Hand-over note after the visit to a motor and drive supplier

The customer sells to builders of handling machines and small robots, who bolt one motor to each axis. They want an AC servo motor with a flange for their range, about 1,500 a year.

- Output: 0.68 kW at 3,000 rpm, which is 2.16 N m continuous, and 7.5 N m for acceleration. It must also turn smoothly at crawling speed.
- Drive: their own, in a cabinet. It runs on 400 V with a 560 V link and gives 3 A continuous and 10 A peak. It has a 24 V, 0.6 A output for a holding brake, a Pt1000 input, and a 5 V absolute encoder input (EnDat with sine and cosine).
- With the power off, the shaft must hold 4 N m.
- Cables: existing ones with M23 plugs, 3 + PE + 4 poles for power and 17-way for signals. Builders lead them off towards the shaft end, to the side or to the rear.
- Machine side: 80 j6 pilot and four M6 bolts on a 100 mm circle, put in from the motor's side. The shaft end is 14 k6 x 30 mm with a 5 mm key and an M5 centre thread. Couplings up to 60 mm across butt against the shaft's shoulder, which is level with the mounting face.
- Shaft load: 370 N across the middle of the shaft end together with 70 N axial, for 20,000 hours at 3,000 rpm.
- Room, with the cables towards the shaft end: 245 mm behind the mounting face, 95 mm wide and 135 mm high, connectors included. Not over 4.5 kg.
- Surroundings: air up to 40 °C, no fan and no coolant. Builders mount it on aluminium plates about 300 x 300 x 12 mm. IP65 with the plugs on.
- Shaft end and open connectors must arrive clean and undamaged.

Processes and suppliers are open.

---

**Torque from a 74 mm body**

2.16 N m at 314 rad/s is 678 W. An induction rotor would carry current of its own, and in a sealed motor without a fan that heat has to cross the air gap. I choose permanent magnets, so that nearly all the loss arises in the stator, next to the housing.

A 38 mm bore and a 70 mm stack work the gap at 2.16 / (π/2 × 0.038² × 0.07) = 13.6 kPa continuous and 47 kPa at 7.5 N m. That is reasonable for a motor cooled only by its surface and its flange.

The bolt heads set the body. They are 10 mm across on a 50 mm radius, so they reach in to 45 mm. A body as wide as the 86 mm flange would cover them. A 74 mm round tube would leave a 3 mm wall round the 68 mm stator, too thin for M4 threads. A 74 mm square with its corners turned to 85 mm over the front 125 mm clears the heads by 2.5 mm, leaves room for a key, and still holds M4 threads in the corners.

**Twelve coils, eight poles, wound by needle**

Overlapping coils have long heads that add length and heat but no torque. I put one coil on each of twelve teeth, and the heads end 7.8 mm beyond the stack. Separate teeth would take more wire, but they bring twelve joints into the stator's ring. I keep one-piece M400-50A laminations, 0.5 mm thick, and wind through the 2.4 mm slot mouths. This needs a 2 mm way between the two coils of a slot, so bare copper fills only about 28% of it.

Each coil has 56 turns of 0.5 mm wire, and four in series make a phase. I expect 1.04 N m/A cold and 0.95 hot. Rated torque then takes about 2.4 A with the motor's own drag, and the peak about 8.5 A. The voltage induced at 3,000 rpm is 1.04/√3 × 314 = 189 V between lines. At the peak, the winding's 3.56 Ω a phase adds √3 × 8.5 × 3.56 = 52 V, or about 75 V hot. That leaves room under 400 V for the inductance, whose share has to be worked out.

The end insulators are moulded in PPS-GF40, since the coil heads lie on them. Liners and separators of PET film faced with aramid, and wedges of glass-epoxy laminate, insulate the slots. All are of class F, for 155 °C. Plain PET and phenolic laminate would cost less, but are near or over their long-term limits at the 135 to 143 °C that I expect in the winding.

**Smooth at crawling speed**

Twelve slots and eight poles cog every 15°. I split the magnets into four rows, each turned 3.75° from the last, so that their pulls oppose. One lamination with four keyways makes all four stacks. Each magnet pulls outward with 0.0042 kg × 0.0166 m × 314² = 7 N at rated speed. Glue holds it, and a 0.3 mm glass bandage backs the glue. The running gap is 0.5 mm.

**Holding the stator when the housing is hot**

The stator is shrunk in by 0.09 mm. Aluminium outgrows steel by about 68 × 11.5×10⁻⁶ × 87 = 0.07 mm on the way to 107 °C, so little grip is left. A groove 20 mm long and 0.15 mm deep holds epoxy round the middle of the stack. 7.5 N m shears it by 221 N over 4,270 mm², or 0.05 MPa, where even hot epoxy bears several.

**The brake beside the locating bearing**

A permanent-magnet brake of 4.5 N m works across a 0.2 mm gap. At the rear it would be easier to reach. But over the 156 mm between the bearings, housing and shaft grow apart by 156 × 12×10⁻⁶ × 87 = 0.16 mm, which is most of that gap. So the brake sits behind the flange, next to the bearing that fixes the shaft endwise, and shims set the gap.

Three M3 screws from the front draw brake and clamp ring against the bearing. A 4 mm dowel takes the torque: 7.5 / 0.0225 = 333 N. Over 3.5 mm of hole in the flange that is 24 MPa, and 6061-T6 yields at about 240 MPa.

**Shaft and bearings**

A 6202 in the flange locates the shaft. A 6201 floats at the rear under a 50 N wave washer. With 370 N at the middle of the shaft end, the front bearing sees 370 × 185/156.5 = 437 N and the rear one 67 N. Adding 70 + 50 N of thrust gives an equivalent load of about 475 N, and (7,650/475)³ million turns is about 23,000 hours at 3,000 rpm.

The shaft is C45. At peak torque its weakest section is the drive-end keyway. Taken as an 11 mm round, it sees 25 MPa in bending and 29 MPa in torsion, about 56 MPa combined. In steady running the brake's keyway is bent more: 67 N × 130 mm on a 13 mm round gives 40 MPa. Even tripled for the notches, these are 168 and 120 MPa, under the 250 MPa or so that C45 bears in fatigue. The key bears at 1,071 N / (15 × 2 mm) = 36 MPa, against a yield of about 300 MPa.

**How the pieces are made at 1,500 a year**

Die-cast housings would need tools that this volume hardly repays, and could have pores near the seals. Both housings are cut from 6063 extrusion, turned and milled. Flange and lid are slices of square bar. Shaft, clamp ring, collar, spacer and balance rings are turned. Laminations are stamped, because each motor takes 280 of them. End insulators, encoder guard and transport covers are moulded, with draft. Liners, separators and gaskets are die-cut, and the socket plate is laser-cut. Wedges and lead tube are sawn from glass-epoxy stock.

Magnets, brake, encoder, bearings, seals, connectors and screws are bought.

**Keeping water out**

O-rings of 1.5 mm cord, squeezed by a fifth, seal the three spigots. A lip seal runs on a hardened collar. Bonded seals lie under the clamp screws, whose holes lead inside, and gaskets lie under the connectors. O-rings, gaskets, lip seal and the bonded seals' lips are FKM. Nitrile would cost a little less, but is good only to about 100 °C, which the housing may pass.

**Leads that can be plugged from the rear**

A ring-shaped board behind the coils joins the phases. The brake's leads pass the stator in a rigid tube along a notch. Phase, brake and sensor leads end in two sockets behind the rear bearing wall, held by a steel plate. The M23 elbows are wired on the bench, and their plugs pass through 16 mm holes. Earth has its own M4 screw on bare metal.

**Assembly and service**

The wound stator drops into the hot housing. Shaft, rotor, brake, bearings and flange go in from the front as one unit, and the brake is plugged in just before the flange closes. The shaft seal follows, then the rear housing, socket plate, encoder, elbows and lid. With the lid off, the rear plugs and encoder screws can be reached. The encoder must be set to zero again after each strip-down.

**Check against the brief**

- Rated output and peak torque: to be tested. The expected 2.4 A and 8.5 A lie within the drive's 3 A and 10 A. The internal phase connector is rated at 8.5 A, so the peak leaves it no reserve, and the drive's 10 A would exceed it. Its maker has to confirm it for such peaks at about 105 °C, or a larger one must take its place.
- Smooth running: to be tested.
- Holding torque: missed, as 4 N m is not assured hot. The brake is rated at 4.5 N m and draws 0.5 A of the 0.6 A. If 4.5 N m is a cold figure and its magnets weaken as the rotor's do, 4.5 × (0.95/1.04)² = 3.8 N m is left and a load could drop. The motor needs a brake with 4 N m assured at 107 °C, which would be about 4 / (0.95/1.04)² = 4.8 N m cold. Its length and current have to be worked out with its maker: the drive gives 0.6 A, and the motor may grow by 245 - 219 = 26 mm. The model that follows doesn't have this brake, and that holds up its release.
- Drive inputs: met, with a Pt1000 and an EnDat encoder with sine and cosine on 5 V.
- Cables: met for plug size, and for direction unless both must leave on one side. Each M23 elbow swings 210° outward from the shaft direction, so it also reaches side and rear; to the side, the two cables leave in opposite directions. Whether builders need both on one side has to be asked of the customer; the elbows would then have to be staggered along the shaft as well, so that one cable passes the other elbow. The pin assignment has to be compared with the customer's cables before the first motor is wired.
- Pilot: met. It is made to +0.012/-0.007, which is j6. A lower limit of -0.010 would be easier to turn, but would miss j6 by 0.003 mm, so the pilot gets a finer last cut and closer gauging.
- Bolts, shaft end, key and thread: met. The shaft is 14.001 to 14.012 mm.
- Couplings: met. The recess is 65 mm across at its floor, 0.5 mm behind the shoulder.
- Bearing life: met by calculation, 23,000 hours. The grease at about 105 °C is to be tested.
- Room: met, with 219 mm behind the face, 86 mm wide and 122 mm high over the dust caps.
- Mass: met by estimate, 3.8 to 3.9 kg.
- 40 °C without a fan: to be tested. I estimate 135 W of loss and a winding at about 135 °C on the stated plate, if that is dark; a 254 mm plate 6 mm thick would bring about 143 °C. A bare plate sheds less heat, so the winding has to be worked out and measured on one too. The slots' insulation is of class F for that reason. The star board is FR4, good for about 130 °C, and is soldered to the coils' tails. Its temperature has to be measured in the same test, and a laminate for 155 °C must replace it if it passes 130 °C. The encoder guard, at about 105 °C, is heat-stabilised PA66, because plain PA6 is near or over its long-term limit there. The encoder's bought plug is listed in PA6 too, so its maker has to confirm it and the encoder's electronics for that heat or supply others.
- IP65: to be tested. The bonded seals are the first to watch.
- Protected delivery: met, by a sleeve on the shaft and a cap on each connector.

design.py (build123d, millimetres) builds the pieces and their assembly, and ends with product, the parts list, where each made piece names the folder of its shop programs. Its other words: bodies: what moves as one, the first standing still; joins: how the copies of a body hold; joints: a tree, each at 0 in the pose drawn; flexible: thin and springy; cables: drawn only; order: each copy with the way it comes from, and how far; show: about six seconds of the product at work; stands: false if it is held, hung or bolted down; mounted: what a wall, door or bench holds; in_place: wound, tied or threaded where it sits; yearly: how many are made in a year; spec: the ratings, loads, sizes and flows of such a product; drives: what moves each axis; tools: tool points with their payload; tolerances: datums, sizes and fits that matter, by piece. Part 1 of 3:

FILE: design.py
"""AC servo motor, 0.68 kW at 3000 rpm, with flange, holding brake, encoder and two M23 elbows.

Round pieces are built about z, which points to the shaft's end; y is up. A name that ends in _Z
is a station along the shaft, counted from the mounting face. Turned outlines are lists of
(diameter, z); a third number is the radius of the arc that leads to that point.
"""
import math

from build123d import *


FLANGE, FLANGE_T, FLANGE_CLIP = 86, 9, 4.5
BOLT_CIRCLE, BOLT_HOLE = 100, 7
PILOT_D, PILOT_H = 80, 3
COAXIAL = 0.015  # of the pilot and the bearing's seat
RECESS_D, RECESS_Z = 66, -0.5  # its floor lies behind the shaft's shoulder, so that a hub of any size runs free
SCREW_CIRCLE, FRONT_SCREW_ANGLE = 76, 50
CLAMP_CIRCLE, CLAMP_ANGLE = 48, 30
M3_CLEAR, M4_CLEAR = 3.4, 4.5
M3_SINK, M4_SINK = 6.5, 7.5
CLAMP_SINK_Z, FRONT_HEAD_Z = -4.4, -4.2  # floors of the counterbores
SEALING_WASHER = (3.05, 6.35, 1.2)  # the clamp screws' holes lead into the motor
CLAMP_HEAD_Z = CLAMP_SINK_Z + SEALING_WASHER[2]

# Housings and lid
BODY, CORNER_D, RELIEF_D, RUN_OUT_R = 74, 95, 85, 12
RELIEF_L, HOUSING_L, REAR_L, LID_T = 125, 160.5, 46.5, 3
HOUSING_Z = -FLANGE_T
REAR_Z = HOUSING_Z - HOUSING_L
LID_Z = REAR_Z - REAR_L
LEAD_IN, EDGE = 0.5, 0.3
FRONT_SEAT, REAR_SEAT, LID_SEAT = 66.5, 68.5, 62.5  # H7 bores for the three spigots
SPIGOT_PLAY, SPIGOT_L = 0.04, 5.5
CORD, GROOVE_W, GROOVE_DEPTH, GROOVE_AT = 1.5, 2, 1.2, 2.5  # O-rings, squeezed by a fifth
REAR_SCREW_ANGLE, REAR_SINK_DEPTH = 40, 5.5
LID_SCREW_PITCH, LID_SINK, LID_HOLLOW = (64, 32), 6.72, 56
PRY_NOTCHES, PRY_W, PRY_DEPTH, PRY_FLOOR = ((270, -22), (0, 22)), 8, 1.2, 34  # a pair across the lid's joint, to lever it off
# Tapped holes: thread, tap drill, depth of thread, depth of drill
M4_TAPPED = (4, 3.3, 9, 12)
M3_TAPPED = (3, 2.5, 8, 10)
FOOT_TAPPED = (2.5, 2.05, 4.5, 5.3)
DRILL_POINT = 140

# Bearings, seal and clamp ring
FRONT_BEARING, REAR_BEARING = (15, 35, 11), (12, 32, 10)  # 6202 locates, 6201 floats
RING_WALL, SHIELD_SINK, RACE_DEPTH = 3.2, 0.3, 0.8
FRONT_BEARING_Z, REAR_BEARING_Z = -19, -175  # their rear faces
SEAL_OD, SEAL_W, SEAL_Z = 28, 6, RECESS_Z
COLLAR_D, COLLAR_BORE, COLLAR_L = 20, 14.98, 8
COLLAR_NOSE = (18, 1.8)  # ISO 6194 lead-in for the seal's lip: 2 under the track, at less than 30 degrees
WEB_BORE, SHIELD_RELIEF = 25, 30
HUB_D, CLAMP_T, CLAMP_LIP = 55, 2.5, 2
CLAMP_NIP = 0.3  # the ring stays clear of the hub even on a bearing 0.12 under width
CLAMP_Z = FRONT_BEARING_Z - CLAMP_LIP - CLAMP_T
DOWEL_D, DOWEL_L, DOWEL_R, DOWEL_ANGLE = 4, 12, 22.5, 90  # takes the brake's torque to the flange: 330 N at 7.5 N m
DOWEL_TIGHT, DOWEL_PLAY, DOWEL_DRILL, DOWEL_REAMED, DOWEL_DRILLED = 0.02, 0.1, 3.8, 5.5, 6.5
WAVE_OD, WAVE_ID, WAVE_T, WAVE_H, WAVE_PRESS = 31.6, 26.4, 0.35, 1.6, 0.2  # 3 mm free, presses with 50 N

# Permanent-magnet holding brake
BRAKE_D, BRAKE_L, BRAKE_BORE, BRAKE_GAP = 55, 20, 26, 0.2
BRAKE_Z = CLAMP_Z - BRAKE_L
ARMATURE_T, LEAF_T, BRAKE_DISC_D, BRAKE_DISC_T = 3.5, 0.5, 46, 2.5
BRAKE_HUB_D, BRAKE_HUB_BORE, BRAKE_HUB_L, BRAKE_HUB_Z = 25, 16, 14, -53
BRAKE_THREAD_L = 6
SPACER_D, SHIM = 20, (15, 21, 0.5)  # the pack of shims is 0.2 to 0.8 thick, in steps of 0.05
SPACER_L = FRONT_BEARING_Z - SHIM[2] - BRAKE_HUB_Z - BRAKE_HUB_L

# Stator: 12 tooth coils of 56 turns, four in series a phase, in star
SLOTS, TOOTH_ANGLE = 12, 15
STATOR_D, STATOR_BORE = 68, 38
SHRINK = 0.09  # centres the stack and takes its heat away
BOND_L, BOND_DEPTH = 20, 0.15  # a groove for epoxy round the stack's middle, which holds it when the hot housing lets go
SHEET, SHEETS = 0.5, 140
STACK = SHEET * SHEETS
STACK_Z = -68  # its front face
UNDERCUT, UNDERCUT_L = 0.4, 2  # at the shoulder that it stops on
TOOTH_W, SLOT_MOUTH, TIP_R, NECK_R, SLOT_FLOOR, SLOT_FILLET = 5, 2.4, 20, 20.9, 29.6, 0.8
NOTCH_W, NOTCH_R = 2.6, 31.95  # round-bottomed; R is the centre of that round
LINER_T, LINER_CUFF, LINER_SHORT = 0.25, 3, 0.15  # 3.25 of creepage at the stack's ends, 3 under the teeth's tips
WEDGE_FROM, WEDGE_TO, SEPARATOR_T = 0.2, 1.5, 0.5  # the wedge bears on the liner between these distances from the slot's mouth
PLATE_D, PLATE_BORE, PLATE_T, BRIDGE_H, BRIDGE_R, BRIDGE_CORE = 66, 38.4, 2, 4.2, 1, (6.4, 2, 2.4)
GATE_FLAT = 0.6  # on the plate's rim: keeps the gate's stub off the housing
FENCE_ID, FENCE_OD, FENCE_H, TAB_T, TAB_H = 60.2, 63.3, 12, 1.3, 8.7
BRIDGE_TO = FENCE_ID / 2 + 0.3  # each bridge runs into the fence, so that the outermost turns lie on it too
CRADLE_FROM, CRADLE_T, CRADLE_W = 29.6, 1.5, 4.6
POST_D, POST_H, POST_CIRCLE, PEG_D, PEG_L = 1.2, 2.4, 61.7, 2.3, 2.5
DRAFT = 1
COIL_FROM, COIL_TO, COIL_HEAD = 22, 29.3, 3.6
NEEDLE_WAY = 2  # stays free between the two coils of a slot, from mouth to floor, for a winding needle 1.5 across
TAIL_D, TAIL_R, TAIL_SIDE = 0.5, 22.5, 3.3
SENSOR, SENSOR_R, SENSOR_LEAD_R = (4, 2, 1.4), 25.5, 29.2
TUBE_D, TUBE_WALL, TUBE_ANGLE, TUBE_Z, TUBE_L = 2.5, 0.3, 315, -32, 121  # takes the brake's leads past armature and stator

# Star board, which carries the winding's circuit only; angles as seen from the rear
BOARD_D, BOARD_BORE, BOARD_T = 67, 38, 1.6
BOARD_Z = STACK_Z - STACK - FENCE_H
TAIL_HOLE, POST_HOLE, PHASE_HOLE = 0.7, 1.6, 1.3
PHASE_PAD_R, PHASE_PAD_ANGLE, PHASE_PAD_PITCH = 27, 180, 6
BITE_AT, BITE_R, BITE_ANGLE = 32, 3.4, 180 - TUBE_ANGLE  # the brake's and the sensor's leads pass its rim here

# In-line connectors: two behind the bearing wall, one at the stator housing's front mouth
SOCKET_R, PHASE_SOCKET_ANGLE, AUX_SOCKET_ANGLE = 26, 0, -54
PIN_PITCH, PHASE_WAYS, AUX_WAYS = 3, 3, 4
SOCKET_T, SOCKET_L, SOCKET_PROUD, SOCKET_WALL, SOCKET_EAR, SOCKET_BARB = 5, 17, 8, 0.8, 0.7, 0.4
CATCH_W, CATCH_H, PLUG_L, NOSE_IN, WIRE_IN = 1.4, 1.2, 7, 7, 2
PANEL_T, PANEL_RADII, PANEL_WEB, PANEL_PLAY = 1.5, (20.5, 31), 1.5, 0.1
BRAKE_SOCKET, BRAKE_SOCKET_R, BRAKE_SOCKET_Z, BRAKE_PITCH, BRAKE_PLUG_L = (3.5, 6, 10), 31.15, -25, 2, 5
PIGTAIL_R, PIGTAIL_WRAP, PIGTAIL_Z = 29.6, 120, -27

# Rotor: 8 poles in four rows, 0.5 mm running gap
POLES, ROWS = 8, 4
SKEW = 360 / math.lcm(SLOTS, POLES) / ROWS  # each row is turned by a quarter of a cog, so that their cogging cancels
CORE_D, CORE_BORE, MAGNET_SEAT, MAGNET_W, MAGNET_PLAY = 33.2, 20, 15, 11, 0.1
MAGNET_D, BANDAGE_T = 36.4, 0.3
ROW_L, MAGNET_END_PLAY = STACK / ROWS, 0.3  # a row is stacked to within half a sheet, and the next row's ribs shut its seats
MAGNET_L = ROW_L - MAGNET_END_PLAY
BALANCE_D, BALANCE_T = 35, 3

# Shaft: end 14 k6 x 30 with a DIN 6885 key and an M5 centre thread
SHAFT_D, SHAFT_L = 14, 30
KEY_W, KEY_DEPTH, KEY_L, KEY_Z, KEY_ANGLE = 5, 3, 20, 16, 222
BRAKE_KEY_L, CORE_KEY_L, HUB_KEYWAY, CORE_KEY_PLAY = 12, 12, 2.3, 0.06
BALANCE_POCKET_L = 19  # stays empty between the rotor's two keys, and makes up for what they stand out of the shaft
BRAKE_KEY_Z = BRAKE_HUB_Z + BRAKE_HUB_L / 2
CENTRE_TAPPED, CENTRE_SINK, TAIL_SINK = (5, 4.2, 12.5, 16), 6, 2.5
JOURNAL_TIGHT, CORE_TIGHT, KEY_TIGHT, SLIDE_PLAY = 0.01, 0.05, 0.03, 0.02
SHOULDER_D, NECK_D, STEP_D, LOW_STEP = 24, 17, 11, 1.5
TAIL_THREAD, TAIL_PITCH, TAIL_RELIEF, TAIL_Z = 6, 1, 4.6, -204.5

# Rear housing's inside and the encoder
WALL_Z, POCKET_Z, BEARING_HUB_D, POCKET_D, WALL_BORE = -182, -174, 39, 62, 24
WINDOW_R, WINDOW_W, WINDOW_SPAN = SOCKET_R, 9, 22
WINDOW_ANGLES = (PHASE_SOCKET_ANGLE, AUX_SOCKET_ANGLE)
ENCODER_D, ENCODER_L, ENCODER_RIM_D, ENCODER_RIM_T = 37, 16, 40, 2.5
ENCODER_PROUD = 0.3  # its rim stands over the wall, so that the three washers bear on it
ENCODER_Z = WALL_Z + ENCODER_RIM_T - ENCODER_PROUD
ENCODER_BOSS_D, ENCODER_BOSS_H, ENCODER_ROTOR_D, ENCODER_BORE, ENCODER_GAP = 26, 3.5, 20, 8, 0.4
ENCODER_SCREW_CIRCLE, ENCODER_SCREW_ANGLE = 46.5, 30
ENCODER_SOCKET, ENCODER_SOCKET_AT, ENCODER_PLUG_H = (7, 8, 5), (-20.5, 0, -12.5), 4
EARTH_R, EARTH_ANGLE, EARTH_TURN, LUG_T, LUG_L, LUG_BARREL = 26, 100, -12, 0.8, 12, 3.2
GUARD_WALL, GUARD_SKIRT, GUARD_TOP, GUARD_TIGHT, GUARD_GAP = 1.2, 3, 18, 0.25, 0.6

# M23 elbows, each about its own upright axis, z from the housing's top face, x to the mouth
ELBOW_Z, ELBOW_PITCH = -199, 31
FOOT, FOOT_R, FOOT_PITCH, FOOT_HOLE, FOOT_SEAT, FOOT_TOP, FOOT_H = 25.7, 3, 19.8, 2.7, 2.2, 2.7, 9.5
FLUTE_R, NECK = 2.8, 24.8
SWING_IN, SWING_OUT = 3.5, 210.5  # each swivels on its foot until it, or the cap or plug on it, meets the other
GASKET_T, GASKET_SQUEEZED = 0.5, 0.4
LEAD_HOLE, LEAD_HOLE_DEPTH, GASKET_BORE = 16, 18, 17
SWIVEL_D, SWIVEL_L, PASSAGE, PASSAGE_BEND = 19, 6, 16, 9
BARREL_D, BARREL_Z, BARREL_L, BACK, BACK_R = 25.5, 26.6, 23.5, 13, 14.6
NOSE_D, NOSE_BORE, NOSE_L = 23, 20.4, 42.5  # M23 x 1 thread for the cable plug
RIDGE_TOP, RIDGE_W, RIDGE_FOOT, COVER_L, SEAM_Z, SEAM_KNEE = 39.4, 9.4, 15, 22, 25.3, 2.2
SCOOP_X, SCOOP_W, SCOOP_H, SCOOP_FLOOR, BROW_W, BROW_PROUD = 9.3, 6.2, 18, 9.2, 1.7, 0.5
NECK_LUG = (1, 3, 4.5)
INSERT_X, INSERT_L, CONTACT_L, CONTACT_TAIL, CODING_L = 18, 13, 22, 1, 9
CONTACT_R, CODING_BORE = 6, 17.4
CODING_RIBS, BARRIER_R, BARRIER_W, BARRIER_H, BARRIER_ANGLES = (-28, 28, 180), 3.1, 0.7, 0.6, (-90, -30, 30, 90)
CLIP_R, CLIP_SPAN, CLIP_ANGLES = 8.1, 36, (38, 142, 188, 232, 308, 352)

# Dust caps and shaft sleeve
CAP_D, CAP_L, CAP_RIM_D, CAP_RIM_T = 25.6, 20, 27.4, 4.3
CAP_FLUTES, CAP_TAB_R, CAP_TAB_W, CAP_EYE, CAP_EYE_R, CAP_RINGS = 36, 15, 8.5, 1.6, 13.4, (11.5, 20)
CAP_ANGLES = (-68, 100)
SLEEVE_D, SLEEVE_L, SLEEVE_DOME, SLEEVE_DIMPLE, SLEEVE_RIBS = 16.6, 31.5, 2, 4.4, 48
SLEEVE_RIM_D, SLEEVE_RIM_T, SLEEVE_BLEND, SLEEVE_POCKET_R, SLEEVE_POCKET_L = 22, 0.9, 0.7, 10.4, 30
CAP_TOP, CAP_BEAD_AT, BEAD_W, BEAD_RAMP, CAP_TIGHT = 3, 11.5, 2, 2.5, 0.25
SLEEVE_WALL, SLEEVE_BEAD_AT, SLEEVE_TIGHT = 1, 21, 0.25
PULL_OFF = 45
LABEL_SIDE, LABEL_T, LABEL_Z = 25, 0.1, -19

ON_BASE = (Align.CENTER, Align.CENTER, Align.MIN)
UNDER = (Align.CENTER, Align.CENTER, Align.MAX)


def polar(radius, angle, side=0):
    """A point at that radius and angle, moved sideways towards larger angles."""
    c, s = math.cos(math.radians(angle)), math.sin(math.radians(angle))
    return (radius * c - side * s, radius * s + side * c)


def circle_of(diameter, count, start):
    return [polar(diameter / 2, start + 360 * k / count) for k in range(count)]


def corners_of(x, y):
    return [(x, y), (-x, y), (-x, -y), (x, -y)]


def slope(angle):
    return math.tan(math.radians(angle))


BOLT_HOLES = circle_of(BOLT_CIRCLE, 4, 45)
FRONT_SCREWS = corners_of(*polar(SCREW_CIRCLE / 2, FRONT_SCREW_ANGLE))
REAR_SCREWS = corners_of(*polar(SCREW_CIRCLE / 2, REAR_SCREW_ANGLE))
LID_SCREWS = corners_of(LID_SCREW_PITCH[0] / 2, LID_SCREW_PITCH[1] / 2)
CLAMP_SCREWS = circle_of(CLAMP_CIRCLE, 3, CLAMP_ANGLE)
ENCODER_SCREWS = circle_of(ENCODER_SCREW_CIRCLE, 3, ENCODER_SCREW_ANGLE)
EARTH_SCREW = polar(EARTH_R, EARTH_ANGLE)
PANEL_SCREW = polar(WINDOW_R, sum(WINDOW_ANGLES) / 2)
DOWEL = polar(DOWEL_R, DOWEL_ANGLE)
FOOT_SCREWS = corners_of(FOOT_PITCH / 2, FOOT_PITCH / 2)
ELBOW_SIDES = (-ELBOW_PITCH / 2, ELBOW_PITCH / 2)  # signal, power
TEETH = [TOOTH_ANGLE + 360 * k / SLOTS for k in range(SLOTS)]
SLOT_ANGLES = [angle - 180 / SLOTS for angle in TEETH]
NOTCH_ANGLES = TEETH[1::3]
POSTS = circle_of(POST_CIRCLE, 3, 90)
ROW_TURNS = [SKEW * (row - (ROWS - 1) / 2) for row in range(ROWS)]
CORE_KEYWAYS = [720 * row / POLES - turn for row, turn in enumerate(ROW_TURNS)]  # one for each row, a pair of poles apart
# M23 power insert, 3 + PE + 4: U on pin 1, V on pin 4 in the centre, W on pin 3, earth on pin 2, which lies between 1 and 3 and is bonded to the shell
POWER_PINS = [polar(CONTACT_R, -60), (0, 0), polar(CONTACT_R, 60), polar(CONTACT_R, 0)]
BRAKE_PINS = [polar(CONTACT_R, angle) for angle in (118, 160)]  # plus, minus
SENSOR_PINS = [polar(CONTACT_R, angle) for angle in (200, 242)]
SMALL_PINS = BRAKE_PINS + SENSOR_PINS
SIGNAL_WAYS = [polar(CONTACT_R, 90 - 360 * (k + 0.5) / 11) for k in range(11)] + circle_of(CONTACT_R, 5, 90) + [(0, 0)]
SIGNAL_PINS = [SIGNAL_WAYS[n - 1] for n in (1, 4, 7, 8, 9, 10, 12, 13, 14, 15, 16, 17)]


# Sketches and features that several pieces share

def half_section(outline):
    with BuildSketch(Plane.XZ, mode=Mode.PRIVATE) as section:
        with BuildLine():
            for start, end in zip(outline, outline[1:] + outline[:1]):
                ends = (start[0] / 2, start[1]), (end[0] / 2, end[1])
                if len(end) == 3:
                    RadiusArc(*ends, end[2])
                else:
                    Line(*ends)
        make_face()
    return section.sketch


def body_section():
    with BuildSketch(mode=Mode.PRIVATE) as section:
        Rectangle(BODY, BODY)
        Circle(CORNER_D / 2, mode=Mode.INTERSECT)
    return section.sketch


def blind_hole(size, drill, depth, drill_depth):
    """A tapped or reamed hole that runs down from z = 0."""
    point = drill / 2 / slope(DRILL_POINT / 2)
    with BuildPart(mode=Mode.PRIVATE) as hole:
        revolve(half_section([(0, 0), (size, 0), (size, -depth), (drill, -depth), (drill, -drill_depth), (0, -drill_depth - point)]), Axis.Z)
    return hole.part


def spigot(seat, root, way):
    """Outline of a spigot from its root to its tip: O-ring groove and lead-in."""
    d, floor = seat - SPIGOT_PLAY, seat - 2 * GROOVE_DEPTH
    near, far = GROOVE_AT - GROOVE_W / 2, GROOVE_AT + GROOVE_W / 2
    steps = [(d, 0), (d, near), (floor, near), (floor, far), (d, far), (d, SPIGOT_L - LEAD_IN), (d - 2 * LEAD_IN, SPIGOT_L)]
    return [(size, root + way * along) for size, along in steps]


def seat_mouth(seat, face, way):
    """Outline of the 20 degree lead-in that an O-ring or a seal passes."""
    return [(seat + 2 * slope(20), face), (seat, face + way)]


def bush(bore, outside, length, edge=EDGE, nose=None):
    """Outline of a plain ring with broken edges. nose: diameter and length of a cone at its far end."""
    tip, taper = nose or (outside - 2 * edge, edge)
    return [(bore + 2 * edge, 0), (outside - 2 * edge, 0), (outside, edge), (outside, length - taper),
            (tip, length), (bore + 2 * edge, length), (bore, length - edge), (bore, edge)]


# Flange, housings and lid

HUB_Z = FRONT_BEARING_Z - CLAMP_LIP + CLAMP_NIP
SEAT_Z = FRONT_BEARING_Z + FRONT_BEARING[2]
FLANGE_PILOT = [(PILOT_D - 2 * LEAD_IN, PILOT_H), (PILOT_D, PILOT_H - LEAD_IN), (PILOT_D, 0)]
FLANGE_SPIGOT = spigot(FRONT_SEAT, HOUSING_Z, -1) + [(HUB_D, HOUSING_Z - SPIGOT_L), (HUB_D, HUB_Z + EDGE), (HUB_D - 2 * EDGE, HUB_Z)]
FLANGE_BEARING_SEAT = [(FRONT_BEARING[1] + 2 * LEAD_IN, HUB_Z), (FRONT_BEARING[1], HUB_Z + LEAD_IN), (FRONT_BEARING[1], SEAT_Z),
                       (SHIELD_RELIEF, SEAT_Z), (SHIELD_RELIEF, SEAT_Z + LEAD_IN), (WEB_BORE, SEAT_Z + LEAD_IN)]
FLANGE_SEAL_SEAT = [(RECESS_D, PILOT_H), (RECESS_D - 1, RECESS_Z), *seat_mouth(SEAL_OD, RECESS_Z, -1), (SEAL_OD, SEAL_Z - SEAL_W), (WEB_BORE, SEAL_Z - SEAL_W)]


def make_flange():
    with BuildPart() as flange:
        with BuildSketch() as plate:
            Rectangle(FLANGE, FLANGE)
            chamfer(plate.vertices(), FLANGE_CLIP)
        extrude(amount=-FLANGE_T)
        revolve(half_section([(0, PILOT_H), *FLANGE_PILOT, *FLANGE_SPIGOT, (0, HUB_Z)]), Axis.Z)
        revolve(half_section([(0, PILOT_H), *FLANGE_SEAL_SEAT, *FLANGE_BEARING_SEAT[::-1], (0, HUB_Z)]), Axis.Z, mode=Mode.SUBTRACT)
        with Locations(Plane.XY.offset(PILOT_H)):
            with Locations(*BOLT_HOLES):
                Hole(BOLT_HOLE / 2)
            with Locations(*FRONT_SCREWS):
                CounterBoreHole(M4_CLEAR / 2, M4_SINK / 2, PILOT_H - FRONT_HEAD_Z)
            with Locations(*CLAMP_SCREWS):
                CounterBoreHole(M3_CLEAR / 2, M3_SINK / 2, PILOT_H - CLAMP_SINK_Z)
        with Locations(Location((*DOWEL, HUB_Z), (0, 180, 0))):
            add(blind_hole(DOWEL_D + DOWEL_PLAY, DOWEL_DRILL, DOWEL_REAMED, DOWEL_DRILLED), mode=Mode.SUBTRACT)
            CounterSinkHole(DOWEL_D / 2, DOWEL_D / 2 + LEAD_IN, 1, 90)
    return flange.part


RUN_OUT_L = math.sqrt(RUN_OUT_R ** 2 - (RUN_OUT_R - (CORNER_D - RELIEF_D) / 2) ** 2)
STACK_STOP = STACK_Z - HOUSING_Z
HOUSING_RELIEF = [(RELIEF_D, 0), (RELIEF_D, -RELIEF_L), (CORNER_D, -RELIEF_L - RUN_OUT_L, -RUN_OUT_R)]
BOND_ENDS = [STACK_STOP - (STACK + way * BOND_L) / 2 for way in (1, -1)]
BOND_GROOVE = [(STATOR_D, BOND_ENDS[0]), (STATOR_D + 2 * BOND_DEPTH, BOND_ENDS[0] + LEAD_IN),
               (STATOR_D + 2 * BOND_DEPTH, BOND_ENDS[1] - LEAD_IN), (STATOR_D, BOND_ENDS[1])]
HOUSING_BORE = [*seat_mouth(REAR_SEAT, -HOUSING_L, 1), (REAR_SEAT, SPIGOT_L + 1 - HOUSING_L), (STATOR_D, SPIGOT_L + 2 - HOUSING_L), *BOND_GROOVE,
                (STATOR_D, STACK_STOP - UNDERCUT_L), (STATOR_D + 2 * UNDERCUT, STACK_STOP - UNDERCUT_L / 2),
                (STATOR_D + 2 * UNDERCUT, STACK_STOP), (FRONT_SEAT, STACK_STOP), *seat_mouth(FRONT_SEAT, 0, -1)[::-1]]


def make_stator_housing():
    with BuildPart() as housing:
        extrude(body_section(), amount=-HOUSING_L)
        # The corners are turned down, to clear the mounting bolts and their key
        revolve(half_section([*HOUSING_RELIEF, (CORNER_D + 2, -RELIEF_L - RUN_OUT_L), (CORNER_D + 2, 0)]), Axis.Z, mode=Mode.SUBTRACT)
        revolve(half_section([(0, -HOUSING_L), *HOUSING_BORE, (0, 0)]), Axis.Z, mode=Mode.SUBTRACT)
        hole = blind_hole(*M4_TAPPED)
        with Locations(*FRONT_SCREWS):
            add(hole, mode=Mode.SUBTRACT)
        with Locations(Location((0, 0, -HOUSING_L), (0, 180, 0))):
            with Locations(*REAR_SCREWS):
                add(hole, mode=Mode.SUBTRACT)
    return housing.part


SPRING_SEAT = REAR_BEARING_Z - WAVE_H - REAR_Z
WALL_BACK, POCKET_FLOOR, ENCODER_SEAT = WALL_Z - REAR_Z, POCKET_Z - REAR_Z, ENCODER_Z - REAR_Z
REAR_SPIGOT = spigot(REAR_SEAT, 0, 1)
REAR_BEARING_SEAT = [(REAR_BEARING[1] + 2 * LEAD_IN, SPIGOT_L), (REAR_BEARING[1], SPIGOT_L - LEAD_IN), (REAR_BEARING[1], SPRING_SEAT), (WALL_BORE, SPRING_SEAT)]
REAR_ROOM = [*seat_mouth(LID_SEAT, -REAR_L, 1), (LID_SEAT, WALL_BACK), (ENCODER_RIM_D + 2 * EDGE, WALL_BACK), (ENCODER_RIM_D, WALL_BACK + EDGE),
             (ENCODER_RIM_D, ENCODER_SEAT), (WALL_BORE, ENCODER_SEAT)]
LEAD_HOLES = [(side, ELBOW_Z - REAR_Z) for side in ELBOW_SIDES]  # x and z on the top face
FOOT_HOLES = [(x + across, z + along) for x, z in LEAD_HOLES for across, along in FOOT_SCREWS]


def make_rear_housing():
    with BuildPart() as housing:
        extrude(body_section(), amount=-REAR_L)
        revolve(half_section([(0, 0), *REAR_SPIGOT, (0, SPIGOT_L)]), Axis.Z)
        revolve(half_section([(0, SPIGOT_L), *REAR_BEARING_SEAT, *REAR_ROOM[::-1], (0, -REAR_L)]), Axis.Z, mode=Mode.SUBTRACT)
        with BuildSketch(Plane.XY.offset(POCKET_FLOOR)):  # room for the leads round the bearing's hub
            Circle(POCKET_D / 2)
            Circle(BEARING_HUB_D / 2, mode=Mode.SUBTRACT)
        extrude(amount=SPIGOT_L - POCKET_FLOOR, mode=Mode.SUBTRACT)
        with BuildSketch(Plane.XY.offset(POCKET_FLOOR)):  # the stator's two sockets come through these windows
            for angle in WINDOW_ANGLES:
                SlotArc(Edge.make_circle(WINDOW_R, start_angle=angle - WINDOW_SPAN / 2, end_angle=angle + WINDOW_SPAN / 2), WINDOW_W)
        extrude(amount=WALL_BACK - POCKET_FLOOR, mode=Mode.SUBTRACT)
        with Locations(Plane.XY.offset(WALL_BACK)):
            with Locations(*ENCODER_SCREWS, PANEL_SCREW):
                Cylinder(M3_TAPPED[0] / 2, POCKET_FLOOR - WALL_BACK, align=ON_BASE, mode=Mode.SUBTRACT)
            with Locations(EARTH_SCREW):
                Cylinder(M4_TAPPED[0] / 2, POCKET_FLOOR - WALL_BACK, align=ON_BASE, mode=Mode.SUBTRACT)
        with BuildSketch(Plane.XY.offset(-REAR_L)):
            for angle, side in PRY_NOTCHES:
                with Locations(polar(PRY_FLOOR + PRY_W, angle, side)):
                    SlotOverall(2 * PRY_W, PRY_W, rotation=angle)
        extrude(amount=PRY_DEPTH, mode=Mode.SUBTRACT)
        lid_hole, foot_hole = blind_hole(*M3_TAPPED), blind_hole(*FOOT_TAPPED)
        with Locations(Location((0, 0, -REAR_L), (0, 180, 0))):
            with Locations(*REAR_SCREWS):
                CounterBoreHole(M4_CLEAR / 2, M4_SINK / 2, REAR_SINK_DEPTH)
            with Locations(*LID_SCREWS):
                add(lid_hole, mode=Mode.SUBTRACT)
        with Locations(*[Location((x, BODY / 2, z), (-90, 0, 0)) for x, z in LEAD_HOLES]):
            Cylinder(LEAD_HOLE / 2, LEAD_HOLE_DEPTH, align=UNDER, mode=Mode.SUBTRACT)
        with Locations(*[Location((x, BODY / 2, z), (-90, 0, 0)) for x, z in FOOT_HOLES]):
            add(foot_hole, mode=Mode.SUBTRACT)
    return housing.part


LID_SPIGOT = spigot(LID_SEAT, 0, 1)


def make_lid():
    with BuildPart() as lid:
        extrude(body_section(), amount=-LID_T)
        revolve(half_section([(LID_HOLLOW, 0), *LID_SPIGOT, (LID_HOLLOW, SPIGOT_L)]), Axis.Z)
        with Locations(Location((0, 0, -LID_T), (0, 180, 0))):
            with Locations(*LID_SCREWS):
                CounterSinkHole(M3_CLEAR / 2, LID_SINK / 2, counter_sink_angle=90)
    return lid.part


LIP_D = FRONT_BEARING[1] - SPIGOT_PLAY
CLAMP_OUTLINE = [(SHIELD_RELIEF, CLAMP_T + CLAMP_LIP), (LIP_D - 2 * EDGE, CLAMP_T + CLAMP_LIP), (LIP_D, CLAMP_T + CLAMP_LIP - EDGE), (LIP_D, CLAMP_T), (HUB_D, CLAMP_T),
                 (HUB_D, 0), (LIP_D, 0), (LIP_D, EDGE - CLAMP_LIP), (LIP_D - 2 * EDGE, -CLAMP_LIP), (SHIELD_RELIEF, -CLAMP_LIP)]


def make_clamp_ring():
    """One lip bears on the front bearing's outer ring, the other centres the brake. Its dowel keys both to the flange."""
    with BuildPart() as ring:
        revolve(half_section(CLAMP_OUTLINE), Axis.Z)
        with Locations(*CLAMP_SCREWS):
            Hole(M3_CLEAR / 2)
        with Locations(DOWEL):
            Hole((DOWEL_D - DOWEL_TIGHT) / 2)
    return ring.part


# Stator

def slot_flank(radius):
    """Half the slot's width at that distance along its middle."""
    return radius * slope(180 / SLOTS) - TOOTH_W / 2 / math.cos(math.pi / SLOTS)


SLOT_SIDE = [(TIP_R, SLOT_MOUTH / 2), (NECK_R, slot_flank(NECK_R)), (SLOT_FLOOR, slot_flank(SLOT_FLOOR))]


def slot_section():
    side = [(STATOR_BORE / 2 - 1, SLOT_MOUTH / 2), *SLOT_SIDE]
    with BuildSketch(mode=Mode.PRIVATE) as slot:
        Polygon(*[(x, -y) for x, y in side], *side[::-1], align=None)
        fillet(slot.vertices().filter_by(lambda v: v.X > TIP_R + 0.1), SLOT_FILLET)
    return slot.sketch


def notch_section():
    with BuildSketch(mode=Mode.PRIVATE) as notch:
        with Locations((NOTCH_R + NOTCH_W, 0)):
            SlotCenterToCenter(2 * NOTCH_W, NOTCH_W)
    return notch.sketch


def make_stator_lamination():
    slot, notch = slot_section(), notch_section()
    with BuildPart() as lamination:
        with BuildSketch():
            Circle((STATOR_D + SHRINK) / 2)
            Circle(STATOR_BORE / 2, mode=Mode.SUBTRACT)
            with PolarLocations(0, SLOTS, SLOT_ANGLES[0]):
                add(slot, mode=Mode.SUBTRACT)
            with PolarLocations(0, len(NOTCH_ANGLES), NOTCH_ANGLES[0]):  # for the insulators' pegs, the lead tube and the shrinking fixture's key
                add(notch, mode=Mode.SUBTRACT)
        extrude(amount=SHEET)
    return lamination.part


TIP_SLANT = math.degrees(math.atan2(SLOT_SIDE[1][1] - SLOT_SIDE[0][1], NECK_R - TIP_R))
WEDGE_TOP, SEPARATOR_L = COIL_FROM - 0.05, STACK + 2 * (BRIDGE_H + COIL_HEAD)


def under_tip(along, off):
    """A point so far along a tooth tip's underside from the slot's mouth, and so far off it."""
    x, y = polar(along, TIP_SLANT, -off)
    return (TIP_R + x, SLOT_MOUTH / 2 + y)


def both_sides(side):
    return [(x, -y) for x, y in side] + side[::-1]


def make_slot_liner():
    """Lines floor, flanks and tips, up to the slot's mouth."""
    slot = slot_section()
    with BuildPart() as liner:
        with BuildSketch():
            add(slot)
            add(offset(slot, -LINER_T, kind=Kind.INTERSECTION, mode=Mode.PRIVATE), mode=Mode.SUBTRACT)
            Polygon(*both_sides([(0, SLOT_MOUTH), under_tip(LINER_SHORT, -LINER_T), under_tip(LINER_SHORT, 4 * LINER_T)]), align=None, mode=Mode.SUBTRACT)
        extrude(amount=STACK + 2 * LINER_CUFF)
    return liner.part


WEDGE_SECTION = both_sides([under_tip(WEDGE_FROM, LINER_T), under_tip(WEDGE_TO, LINER_T), (WEDGE_TOP, under_tip(WEDGE_TO, LINER_T)[1])])


def make_slot_wedge():
    """Shuts the slot's mouth, and laps both legs of the liner."""
    with BuildPart() as wedge:
        with BuildSketch():
            Polygon(*WEDGE_SECTION, align=None)
        extrude(amount=STACK + 2 * LINER_CUFF)
    return wedge.part


SEPARATOR_W = SLOT_FLOOR - LINER_T - WEDGE_TOP


def make_phase_separator():
    """Stands between the two coils of a slot, from the wedge to the floor, and over the coils' heads."""
    with BuildPart() as separator:
        with BuildSketch():
            RectangleRounded(SEPARATOR_L, SEPARATOR_W, LEAD_IN)
        extrude(amount=SEPARATOR_T)
    return separator.part


def make_end_insulator():
    slot, notch = slot_section(), notch_section()
    lean = 2 * (FENCE_H - PLATE_T) * slope(DRAFT)
    with BuildPart() as insulator:
        with BuildSketch():
            Circle(PLATE_D / 2)
            Circle(PLATE_BORE / 2, mode=Mode.SUBTRACT)
            with PolarLocations(0, SLOTS, SLOT_ANGLES[0]):
                add(slot, mode=Mode.SUBTRACT)
            with PolarLocations(0, 2, NOTCH_ANGLES[2], 180):
                add(notch, mode=Mode.SUBTRACT)
            with Locations((-PLATE_D / 2, 0)):
                Rectangle(2 * GATE_FLAT, PLATE_D, mode=Mode.SUBTRACT)
        extrude(amount=PLATE_T)
        # The outer fence keeps the coil heads off the housing and carries the star board
        revolve(half_section([(FENCE_ID, PLATE_T), (FENCE_OD, PLATE_T), (FENCE_OD - lean, FENCE_H), (FENCE_ID + lean, FENCE_H)]), Axis.Z)
        with BuildSketch(Plane.XY.offset(PLATE_T)):  # the lead tube lies in one cradle at the front, and in the other at the rear
            with PolarLocations(CRADLE_FROM + CRADLE_T / 2, 2, NOTCH_ANGLES[2], 180):
                Rectangle(CRADLE_T, CRADLE_W)
        extrude(amount=FENCE_H - PLATE_T, taper=DRAFT)
        with BuildSketch(Plane.XY.offset(PLATE_T)):
            with PolarLocations(NOTCH_R, 2, NOTCH_ANGLES[2], 180):
                Circle(NOTCH_W / 2)
        extrude(amount=FENCE_H - PLATE_T, taper=-DRAFT, mode=Mode.SUBTRACT)
        with Locations(*[(*post, FENCE_H) for post in POSTS]):
            Cone(POST_D / 2, POST_D / 2 - POST_H * slope(DRAFT), POST_H, align=ON_BASE)
        with BuildPart(mode=Mode.PRIVATE) as tooth:
            with BuildSketch(Plane.YZ.offset(COIL_FROM - TAB_T)):
                Rectangle(TOOTH_W, LINER_CUFF, align=(Align.CENTER, Align.MIN))
            extrude(amount=TAB_T)
            with BuildSketch(Plane.YZ.offset(COIL_FROM - TAB_T / 2)) as bridge:  # the wire bends over it
                Rectangle(TOOTH_W + 2 * LINER_T, BRIDGE_H, align=(Align.CENTER, Align.MIN))
                fillet(bridge.vertices().group_by(Axis.Y)[-1], BRIDGE_R)
            extrude(amount=BRIDGE_TO - COIL_FROM + TAB_T / 2)
            with BuildSketch():  # the slots run on under its ledges, which trap the liners endwise
                with PolarLocations(0, 2, -180 / SLOTS, 720 / SLOTS):
                    add(slot)
            extrude(amount=LINER_CUFF, mode=Mode.SUBTRACT)
            with BuildSketch(Plane.XY.offset(LINER_CUFF)):  # the inner tab keeps it off the rotor
                with Locations((COIL_FROM - TAB_T / 2, 0)):
                    Rectangle(TAB_T, TOOTH_W)
            extrude(amount=TAB_H - LINER_CUFF, taper=DRAFT)
        with PolarLocations(0, SLOTS, TOOTH_ANGLE):
            add(tooth.part)
        with BuildSketch():  # the bridges are cored out
            with PolarLocations((COIL_FROM - TAB_T + BRIDGE_TO) / 2, SLOTS, TOOTH_ANGLE):
                RectangleRounded(*BRIDGE_CORE[:2], LEAD_IN)
        extrude(amount=BRIDGE_CORE[2], taper=DRAFT, mode=Mode.SUBTRACT)
        with BuildSketch():
            with PolarLocations(NOTCH_R - (NOTCH_W - PEG_D) / 2 + 0.02, 2, NOTCH_ANGLES[0], 180):
                Circle(PEG_D / 2)
        extrude(amount=-PEG_L)
    return insulator.part


def make_coil():
    """Wound round the tooth that points along x; z = 0 is the middle of the stack."""
    window, liner = STACK + 2 * BRIDGE_H, make_slot_liner()
    with BuildPart() as coil:
        for radius in (COIL_FROM, COIL_TO):
            with BuildSketch(Plane.YZ.offset(radius)):
                half = radius * slope(180 / SLOTS) - NEEDLE_WAY / 2 / math.cos(math.pi / SLOTS)
                RectangleRounded(2 * half, window + 2 * COIL_HEAD, half - 1)
        loft()
        with BuildSketch(Plane.YZ):
            RectangleRounded(TOOTH_W + 2 * LINER_T, window, BRIDGE_R)
        extrude(amount=STATOR_D, mode=Mode.SUBTRACT)
        with PolarLocations(0, 2, -180 / SLOTS, 720 / SLOTS):  # its sides reach down to the liners' floors, and into their corners
            with Locations((SLOT_FLOOR - LINER_T, 0)):
                Box(STATOR_D, STATOR_D, 2 * window, align=(Align.MIN, Align.CENTER, Align.CENTER), mode=Mode.SUBTRACT)
            with Locations((0, 0, -STACK / 2 - LINER_CUFF)):
                add(liner, mode=Mode.SUBTRACT)
        with Locations(*[(TAIL_R, side, -window / 2) for side in (-TAIL_SIDE, TAIL_SIDE)]):
            Cylinder(TAIL_D / 2, FENCE_H - BRIDGE_H + BOARD_T + 0.5, align=UNDER)
    return coil.part


TAIL_PADS = [[polar(TAIL_R, angle, side) for side in (-TAIL_SIDE, TAIL_SIDE)] for angle in TEETH]
PHASE_PADS = [polar(PHASE_PAD_R, PHASE_PAD_ANGLE, k * PHASE_PAD_PITCH) for k in (-1, 0, 1)]  # U, V, W


def make_star_board():
    with BuildPart() as board:
        with BuildSketch():
            Circle(BOARD_D / 2)
            Circle(BOARD_BORE / 2, mode=Mode.SUBTRACT)
            with Locations(polar(BITE_AT, BITE_ANGLE)):
                Circle(BITE_R, mode=Mode.SUBTRACT)
            with Locations(*POSTS):
                Circle(POST_HOLE / 2, mode=Mode.SUBTRACT)
            with Locations(*[pad for pair in TAIL_PADS for pad in pair]):
                Circle(TAIL_HOLE / 2, mode=Mode.SUBTRACT)
            with Locations(*PHASE_PADS):
                Circle(PHASE_HOLE / 2, mode=Mode.SUBTRACT)
        extrude(amount=BOARD_T)
    return board.part


def make_lead_tube():
    with BuildPart() as tube:
        Cylinder(TUBE_D / 2, TUBE_L, align=UNDER)
        Hole(TUBE_D / 2 - TUBE_WALL)
    return tube.part


def make_winding_sensor():
    with BuildPart() as sensor:
        Box(*SENSOR, align=ON_BASE)
    return sensor.part


# In-line connectors: a socket's mouth lies on z = 0, its ways along y, and x points to the motor's axis

def way_sides(ways, pitch=PIN_PITCH):
    return [pitch * (k - (ways - 1) / 2) for k in range(ways)]


def socket_width(ways):
    return ways * PIN_PITCH + 1


def keyed_nose(thickness, width):
    """Two clipped corners key the plug."""
    with BuildSketch(mode=Mode.PRIVATE) as nose:
        Rectangle(thickness, width)
        chamfer(nose.vertices().group_by(Axis.X)[0], thickness / 4)
    return nose.sketch


def socket(ways):
    """It snaps into the socket plate, between two ears and two barbs on its thin shroud."""
    half, panel = socket_width(ways) / 2, PANEL_T - SOCKET_PROUD
    nose = keyed_nose(SOCKET_T - 2 * SOCKET_WALL, 2 * (half - SOCKET_WALL))
    with BuildPart() as housing:
        Box(SOCKET_T, 2 * half, SOCKET_L, align=UNDER)
        with Locations((0, 0, -SOCKET_PROUD)):
            Box(SOCKET_T / 2, 2 * (half + SOCKET_EAR), SOCKET_WALL, align=UNDER)
        with BuildSketch(Plane.YZ):
            Polygon((-half - SOCKET_BARB, panel), (half + SOCKET_BARB, panel), (half, panel + 2), (-half, panel + 2), align=None)
        extrude(amount=SOCKET_T / 4, both=True)
        with BuildSketch(Plane.XZ):  # the catch for the plug's latch
            Polygon((SOCKET_T / 2, -3), (SOCKET_T / 2 + CATCH_H, -3), (SOCKET_T / 2 + CATCH_H, -2.5), (SOCKET_T / 2, -0.5), align=None)
        extrude(amount=CATCH_W / 2, both=True)
        extrude(nose, amount=-NOSE_IN, mode=Mode.SUBTRACT)
        with Locations(*[(0, side, -SOCKET_L) for side in way_sides(ways)]):
            Cylinder(1, WIRE_IN, align=ON_BASE, mode=Mode.SUBTRACT)
    return housing.part


def plug(ways):
    """With its socket's origin."""
    width, flank = socket_width(ways), SOCKET_T / 2
    arm = flank + CATCH_H + 0.1
    nose = keyed_nose(SOCKET_T - 2 * SOCKET_WALL, width - 2 * SOCKET_WALL)
    with BuildPart() as housing:
        Box(SOCKET_T, width, PLUG_L, align=ON_BASE)
        extrude(nose, amount=-NOSE_IN)
        with BuildSketch(Plane.XZ):  # latch, with its hook behind the catch
            Polygon((flank, 1), (arm, 1), (arm, -3), (arm - 0.6, -3), (arm - 0.6, -3.4), (arm + 0.8, -4.8), (arm + 0.8, PLUG_L), (arm, PLUG_L), (arm, 2), (flank, 2), align=None)
        extrude(amount=CATCH_W, both=True)
        with Locations(*[(0, side, PLUG_L) for side in way_sides(ways)]):
            Hole(1, WIRE_IN)
    return housing.part


def make_phase_socket():
    return socket(PHASE_WAYS)


def make_phase_plug():
    return plug(PHASE_WAYS)


def make_auxiliary_socket():
    return socket(AUX_WAYS)


def make_auxiliary_plug():
    return plug(AUX_WAYS)


def brake_nose():
    return keyed_nose(BRAKE_SOCKET[0] - 1.2, BRAKE_SOCKET[1] - 1.2)


def make_brake_socket():
    """The lead tube's end is bonded in its wire entry."""
    nose = brake_nose()
    with BuildPart() as housing:
        Box(*BRAKE_SOCKET, align=UNDER)
        extrude(nose, amount=-BRAKE_PLUG_L, mode=Mode.SUBTRACT)
        with Locations((BRAKE_SOCKET_R - NOTCH_R, 0, TUBE_Z - BRAKE_SOCKET_Z)):
            Cylinder(NOTCH_W / 2, BRAKE_SOCKET[2], align=UNDER, mode=Mode.SUBTRACT)
    return housing.part

def make_brake_plug():
    """A detent in the socket holds it."""
    nose = brake_nose()
    with BuildPart() as housing:
        Box(*BRAKE_SOCKET[:2], BRAKE_PLUG_L, align=ON_BASE)
        extrude(nose, amount=-BRAKE_PLUG_L)
        with Locations(*[(0, side, BRAKE_PLUG_L) for side in way_sides(2, BRAKE_PITCH)]):
            Hole(0.6, WIRE_IN)
    return housing.part


def panel_cut_out(angle, ways):
    """Its corners, with the notch that the socket's catch passes."""
    thick, half, notch = SOCKET_T / 2 + PANEL_PLAY, socket_width(ways) / 2 + PANEL_PLAY, CATCH_W / 2 + 2 * PANEL_PLAY
    return [polar(SOCKET_R + x, angle, y) for x, y in both_sides([(-thick - CATCH_H, notch), (-thick, notch), (-thick, half), (thick, half)])]


def panel_end(angle, ways, way):
    side = way * (socket_width(ways) / 2 + PANEL_PLAY + PANEL_WEB)
    return [polar(math.sqrt(radius ** 2 - side ** 2), angle, side) for radius in PANEL_RADII]


PANEL_CUT_OUTS = [panel_cut_out(PHASE_SOCKET_ANGLE, PHASE_WAYS), panel_cut_out(AUX_SOCKET_ANGLE, AUX_WAYS)]
PANEL_ENDS = [panel_end(AUX_SOCKET_ANGLE, AUX_WAYS, -1), panel_end(PHASE_SOCKET_ANGLE, PHASE_WAYS, 1)]  # inner and outer corner of each


def make_socket_plate():
    """Holds both sockets on the bearing wall. Its rim lies along the housing's bore, which keeps it from turning on its screw."""
    with BuildPart() as plate:
        with BuildSketch():
            with BuildLine():
                for start, end, radius in zip(*PANEL_ENDS, PANEL_RADII):
                    RadiusArc(start, end, -radius)
                for corners in PANEL_ENDS:
                    Line(*corners)
            make_face()
            for corners in PANEL_CUT_OUTS:
                Polygon(*corners, align=None, mode=Mode.SUBTRACT)
            with Locations(PANEL_SCREW):
                Circle(M3_CLEAR / 2, mode=Mode.SUBTRACT)
        extrude(amount=PANEL_T, dir=(0, 0, 1))
    return plate.part


# Rotor

CORE_SEAT = CORE_BORE + CORE_TIGHT
CORE_FRONT, CORE_END = STACK_Z + BALANCE_T, STACK_Z - STACK - BALANCE_T - 1
DRIVE_END, FRONT_JOURNAL, REAR_JOURNAL = (size + JOURNAL_TIGHT for size in (SHAFT_D, FRONT_BEARING[0], REAR_BEARING[0]))
REAR_SHOULDER, ENCODER_END = REAR_BEARING_Z + REAR_BEARING[2], ENCODER_Z - ENCODER_L
# Each step of the shaft from the drive end: its diameter and the station where it ends
SHAFT_STEPS = [(DRIVE_END, 0), (FRONT_JOURNAL, FRONT_BEARING_Z - 1), (BRAKE_HUB_BORE - SLIDE_PLAY, BRAKE_HUB_Z), (SHOULDER_D, CORE_FRONT),
               (CORE_SEAT, CORE_END), (NECK_D, REAR_SHOULDER), (REAR_JOURNAL, REAR_BEARING_Z - 1), (STEP_D, ENCODER_Z),
               (ENCODER_BORE - SLIDE_PLAY, ENCODER_END + 2), (TAIL_RELIEF, ENCODER_END), (TAIL_THREAD, TAIL_Z)]
# Each keyway: the step's diameter, the keyway's middle and its length
SHAFT_KEYWAY, BRAKE_KEYWAY = (SHAFT_D, KEY_Z, KEY_L), (BRAKE_HUB_BORE, BRAKE_KEY_Z, BRAKE_KEY_L)
ROTOR_KEYWAYS = [(CORE_BORE, STACK_Z - ROW_L * row, CORE_KEY_L) for row in range(1, ROWS, 2)]  # each lies under the joint of two stacks, and keys both
BALANCE_POCKET = (CORE_BORE, STACK_Z - STACK / 2, BALANCE_POCKET_L)
KEYWAYS = [SHAFT_KEYWAY, BRAKE_KEYWAY, *ROTOR_KEYWAYS, BALANCE_POCKET]


def stepped(stock=0, seats=()):
    """The shaft's outline. Outer corners are chamfered, and a low step is all chamfer; stock stays on the seats."""
    outline, start, sizes = [], SHAFT_L, [0, *(d for d, _ in SHAFT_STEPS), 0]
    for k, (before, (d, end), after) in enumerate(zip(sizes, SHAFT_STEPS, sizes[2:])):
        more = stock * (k in seats)
        for z, way, other in ((start, -1, before), (end, 1, after)):
            edge = EDGE if other else LEAD_IN
            if other > d or other == TAIL_RELIEF:
                corner = [(d + 2 * more, z)]
            elif d - other < LOW_STEP:
                corner = [(d + 2 * more, z + way * LEAD_IN)]
            else:
                corner = [(d - 2 * edge, z), (d + 2 * more, z + way * (edge + more))]
            outline += corner[::-way]
        start = end
    return outline


def make_shaft():
    """Its keyways look along x."""
    with BuildPart() as shaft:
        revolve(half_section([(0, SHAFT_L), *stepped(), (0, TAIL_Z)]), Axis.Z)
        for diameter, middle, length in KEYWAYS:
            with BuildSketch(Plane.YZ.offset(diameter / 2 - KEY_DEPTH)):
                with Locations((0, middle)):
                    SlotOverall(length, KEY_W - KEY_TIGHT, rotation=90)
            extrude(amount=KEY_W, mode=Mode.SUBTRACT)
        centre = blind_hole(*CENTRE_TAPPED)
        with Locations((0, 0, SHAFT_L)):
            add(centre, mode=Mode.SUBTRACT)
            Cone(0, CENTRE_SINK / 2, CENTRE_SINK / 2 / slope(30), align=UNDER, mode=Mode.SUBTRACT)
        with Locations((0, 0, TAIL_Z)):
            Cone(TAIL_SINK / 2, 0, TAIL_SINK / 2 / slope(30), align=ON_BASE, mode=Mode.SUBTRACT)
    return shaft.part


def make_rotor_lamination():
    """One die makes all four rows: each row's stack goes on its key by another of the four keyways."""
    with BuildPart() as lamination:
        with BuildSketch():
            Circle(CORE_D / 2)
            with PolarLocations(MAGNET_SEAT + 2, POLES):  # the ribs between these seats space the magnets
                Rectangle(4, MAGNET_W + MAGNET_PLAY, mode=Mode.SUBTRACT)
            Circle(CORE_BORE / 2, mode=Mode.SUBTRACT)
            for angle in CORE_KEYWAYS:
                Rectangle(CORE_BORE / 2 + HUB_KEYWAY, KEY_W + CORE_KEY_PLAY, rotation=angle, align=(Align.MIN, Align.CENTER), mode=Mode.SUBTRACT)
        extrude(amount=SHEET)
    return lamination.part


def make_magnet():
    with BuildPart() as magnet:
        with BuildSketch():
            Circle(MAGNET_D / 2)
            with Locations((MAGNET_SEAT, 0)):
                Rectangle(MAGNET_W, MAGNET_W, align=(Align.MIN, Align.CENTER), mode=Mode.INTERSECT)
        extrude(amount=MAGNET_L)
    return magnet.part


def make_bandage():
    with BuildPart() as bandage:
        Cylinder(MAGNET_D / 2 + BANDAGE_T, STACK, align=ON_BASE)
        Hole(MAGNET_D / 2)
    return bandage.part


def make_balance_ring():
    with BuildPart() as ring:
        revolve(half_section(bush(CORE_BORE, BALANCE_D, BALANCE_T)), Axis.Z)
    return ring.part


def make_brake_spacer():
    with BuildPart() as spacer:
        revolve(half_section(bush(BRAKE_HUB_BORE, SPACER_D, SPACER_L)), Axis.Z)
    return spacer.part


def make_collar():
    """Holds the front bearing's inner ring; the seal's lip runs on it, and its face is the shaft's shoulder."""
    with BuildPart() as collar:
        revolve(half_section(bush(COLLAR_BORE, COLLAR_D, COLLAR_L, nose=COLLAR_NOSE)), Axis.Z)
    return collar.part


# Brake and encoder

def make_brake_body():
    with BuildPart() as body:
        Cylinder(BRAKE_D / 2, BRAKE_L, align=ON_BASE)
        with Locations((0, 0, BRAKE_L)):
            CounterBoreHole(BRAKE_BORE / 2, FRONT_BEARING[1] / 2, CLAMP_LIP + LEAD_IN)
            with Locations(*CLAMP_SCREWS):
                Hole(M3_TAPPED[0] / 2, BRAKE_THREAD_L)
            with Locations(DOWEL):
                CounterSinkHole((DOWEL_D + DOWEL_PLAY) / 2, DOWEL_D / 2 + LEAD_IN, DOWEL_REAMED, 90)
        with BuildSketch():  # the potted coil lies between the inner and the outer pole
            Circle(BRAKE_D / 2 - 4)
            Circle(BRAKE_BORE / 2 + 5, mode=Mode.SUBTRACT)
        extrude(amount=1, mode=Mode.SUBTRACT)
    return body.part


def make_brake_hub():
    """Hub, leaf spring and armature ring, riveted together."""
    face = BRAKE_Z - BRAKE_GAP - BRAKE_HUB_Z
    with BuildPart() as hub:
        revolve(half_section(bush(BRAKE_HUB_BORE, BRAKE_HUB_D, BRAKE_HUB_L, LEAD_IN)), Axis.Z)
        for top, thickness, outside, inside in [(face, ARMATURE_T, BRAKE_D, BRAKE_BORE + 2), (face - ARMATURE_T, LEAF_T, BRAKE_DISC_D - 2, BRAKE_BORE + 6),
                                                (face - ARMATURE_T - LEAF_T, BRAKE_DISC_T, BRAKE_DISC_D, BRAKE_HUB_BORE)]:
            with BuildSketch(Plane.XY.offset(top)):
                Circle(outside / 2)
                Circle(inside / 2, mode=Mode.SUBTRACT)
            extrude(amount=-thickness)
        with BuildSketch():
            Rectangle(BRAKE_HUB_BORE / 2 + HUB_KEYWAY, KEY_W, align=(Align.MIN, Align.CENTER))
        extrude(amount=BRAKE_HUB_L, mode=Mode.SUBTRACT)
    return hub.part


def make_encoder_stator():
    with BuildPart() as stator:
        Cylinder((ENCODER_RIM_D - SPIGOT_PLAY) / 2, ENCODER_RIM_T, align=UNDER)
        chamfer(stator.edges().group_by(Axis.Z)[-1], LEAD_IN)
        Cylinder(ENCODER_D / 2, ENCODER_L, align=UNDER)
        Cylinder(ENCODER_BOSS_D / 2, ENCODER_L + ENCODER_BOSS_H, align=UNDER)
        with Locations(ENCODER_SOCKET_AT):
            Box(*ENCODER_SOCKET)
            with Locations((-1, ENCODER_SOCKET[1] / 2)):
                Box(3, 6, 4, mode=Mode.SUBTRACT)
        Hole(ENCODER_ROTOR_D / 2 + ENCODER_GAP)
    return stator.part


def make_encoder_rotor():
    with BuildPart() as rotor:
        Cylinder(ENCODER_ROTOR_D / 2, ENCODER_L, align=UNDER)
        Hole(ENCODER_BORE / 2)
        chamfer(rotor.edges().filter_by(GeomType.CIRCLE), EDGE)
    return rotor.part


def make_encoder_plug():
    with BuildPart() as housing:
        Box(4.4, ENCODER_PLUG_H, ENCODER_SOCKET[2], align=(Align.CENTER, Align.MIN, Align.CENTER))
        Box(3, 6, 4)
    return housing.part


GUARD_BORE = ENCODER_BOSS_D - GUARD_TIGHT
GUARD_H = ENCODER_END - LID_Z - GUARD_GAP - GUARD_WALL


def make_encoder_guard():
    """Keeps the leads off the nut. It ends just short of the lid, so that it cannot leave the encoder's boss."""
    outside = GUARD_BORE + 2 * GUARD_WALL
    with BuildPart() as guard:
        revolve(half_section([(GUARD_BORE + 2 * EDGE, 0), (outside + 0.2, 0), (outside, GUARD_SKIRT + 0.5), (GUARD_TOP + 1.6, GUARD_H + GUARD_WALL), (0, GUARD_H + GUARD_WALL),
                              (0, GUARD_H), (GUARD_TOP - 0.4, GUARD_H), (GUARD_BORE, GUARD_SKIRT), (GUARD_BORE, EDGE)]), Axis.Z)
        fillet(guard.edges().filter_by_position(Axis.Z, GUARD_H, GUARD_H + GUARD_WALL), GUARD_WALL)
    return guard.part


# Elbow receptacles

def along_barrel(x):
    return Plane((x, 0, BARREL_Z), x_dir=(0, 1, 0), z_dir=(1, 0, 0))


def make_gasket():
    with BuildPart() as gasket:
        with BuildSketch():
            RectangleRounded(FOOT, FOOT, FOOT_R)
            Circle(GASKET_BORE / 2, mode=Mode.SUBTRACT)
            with Locations(*FOOT_SCREWS):
                Circle(FOOT_HOLE / 2, mode=Mode.SUBTRACT)
        extrude(amount=GASKET_T)
    return gasket.part


def make_elbow_foot():
    with BuildPart() as foot:
        with BuildSketch(Plane.XY.offset(GASKET_SQUEEZED)):
            RectangleRounded(FOOT, FOOT, FOOT_R)
        extrude(amount=FOOT_TOP - GASKET_SQUEEZED)
        with BuildSketch(Plane.XY.offset(FOOT_TOP)):
            Circle(FOOT / 2 - 0.05)
        extrude(amount=FOOT_H - FOOT_TOP)
        chamfer(foot.edges().group_by(Axis.Z)[-1], EDGE)
        with Locations((0, 0, FOOT_H)):
            CounterBoreHole(PASSAGE / 2, SWIVEL_D / 2, SWIVEL_L)
            with Locations(*FOOT_SCREWS):
                CounterBoreHole(FOOT_HOLE / 2, FLUTE_R, FOOT_H - FOOT_SEAT)
    return foot.part
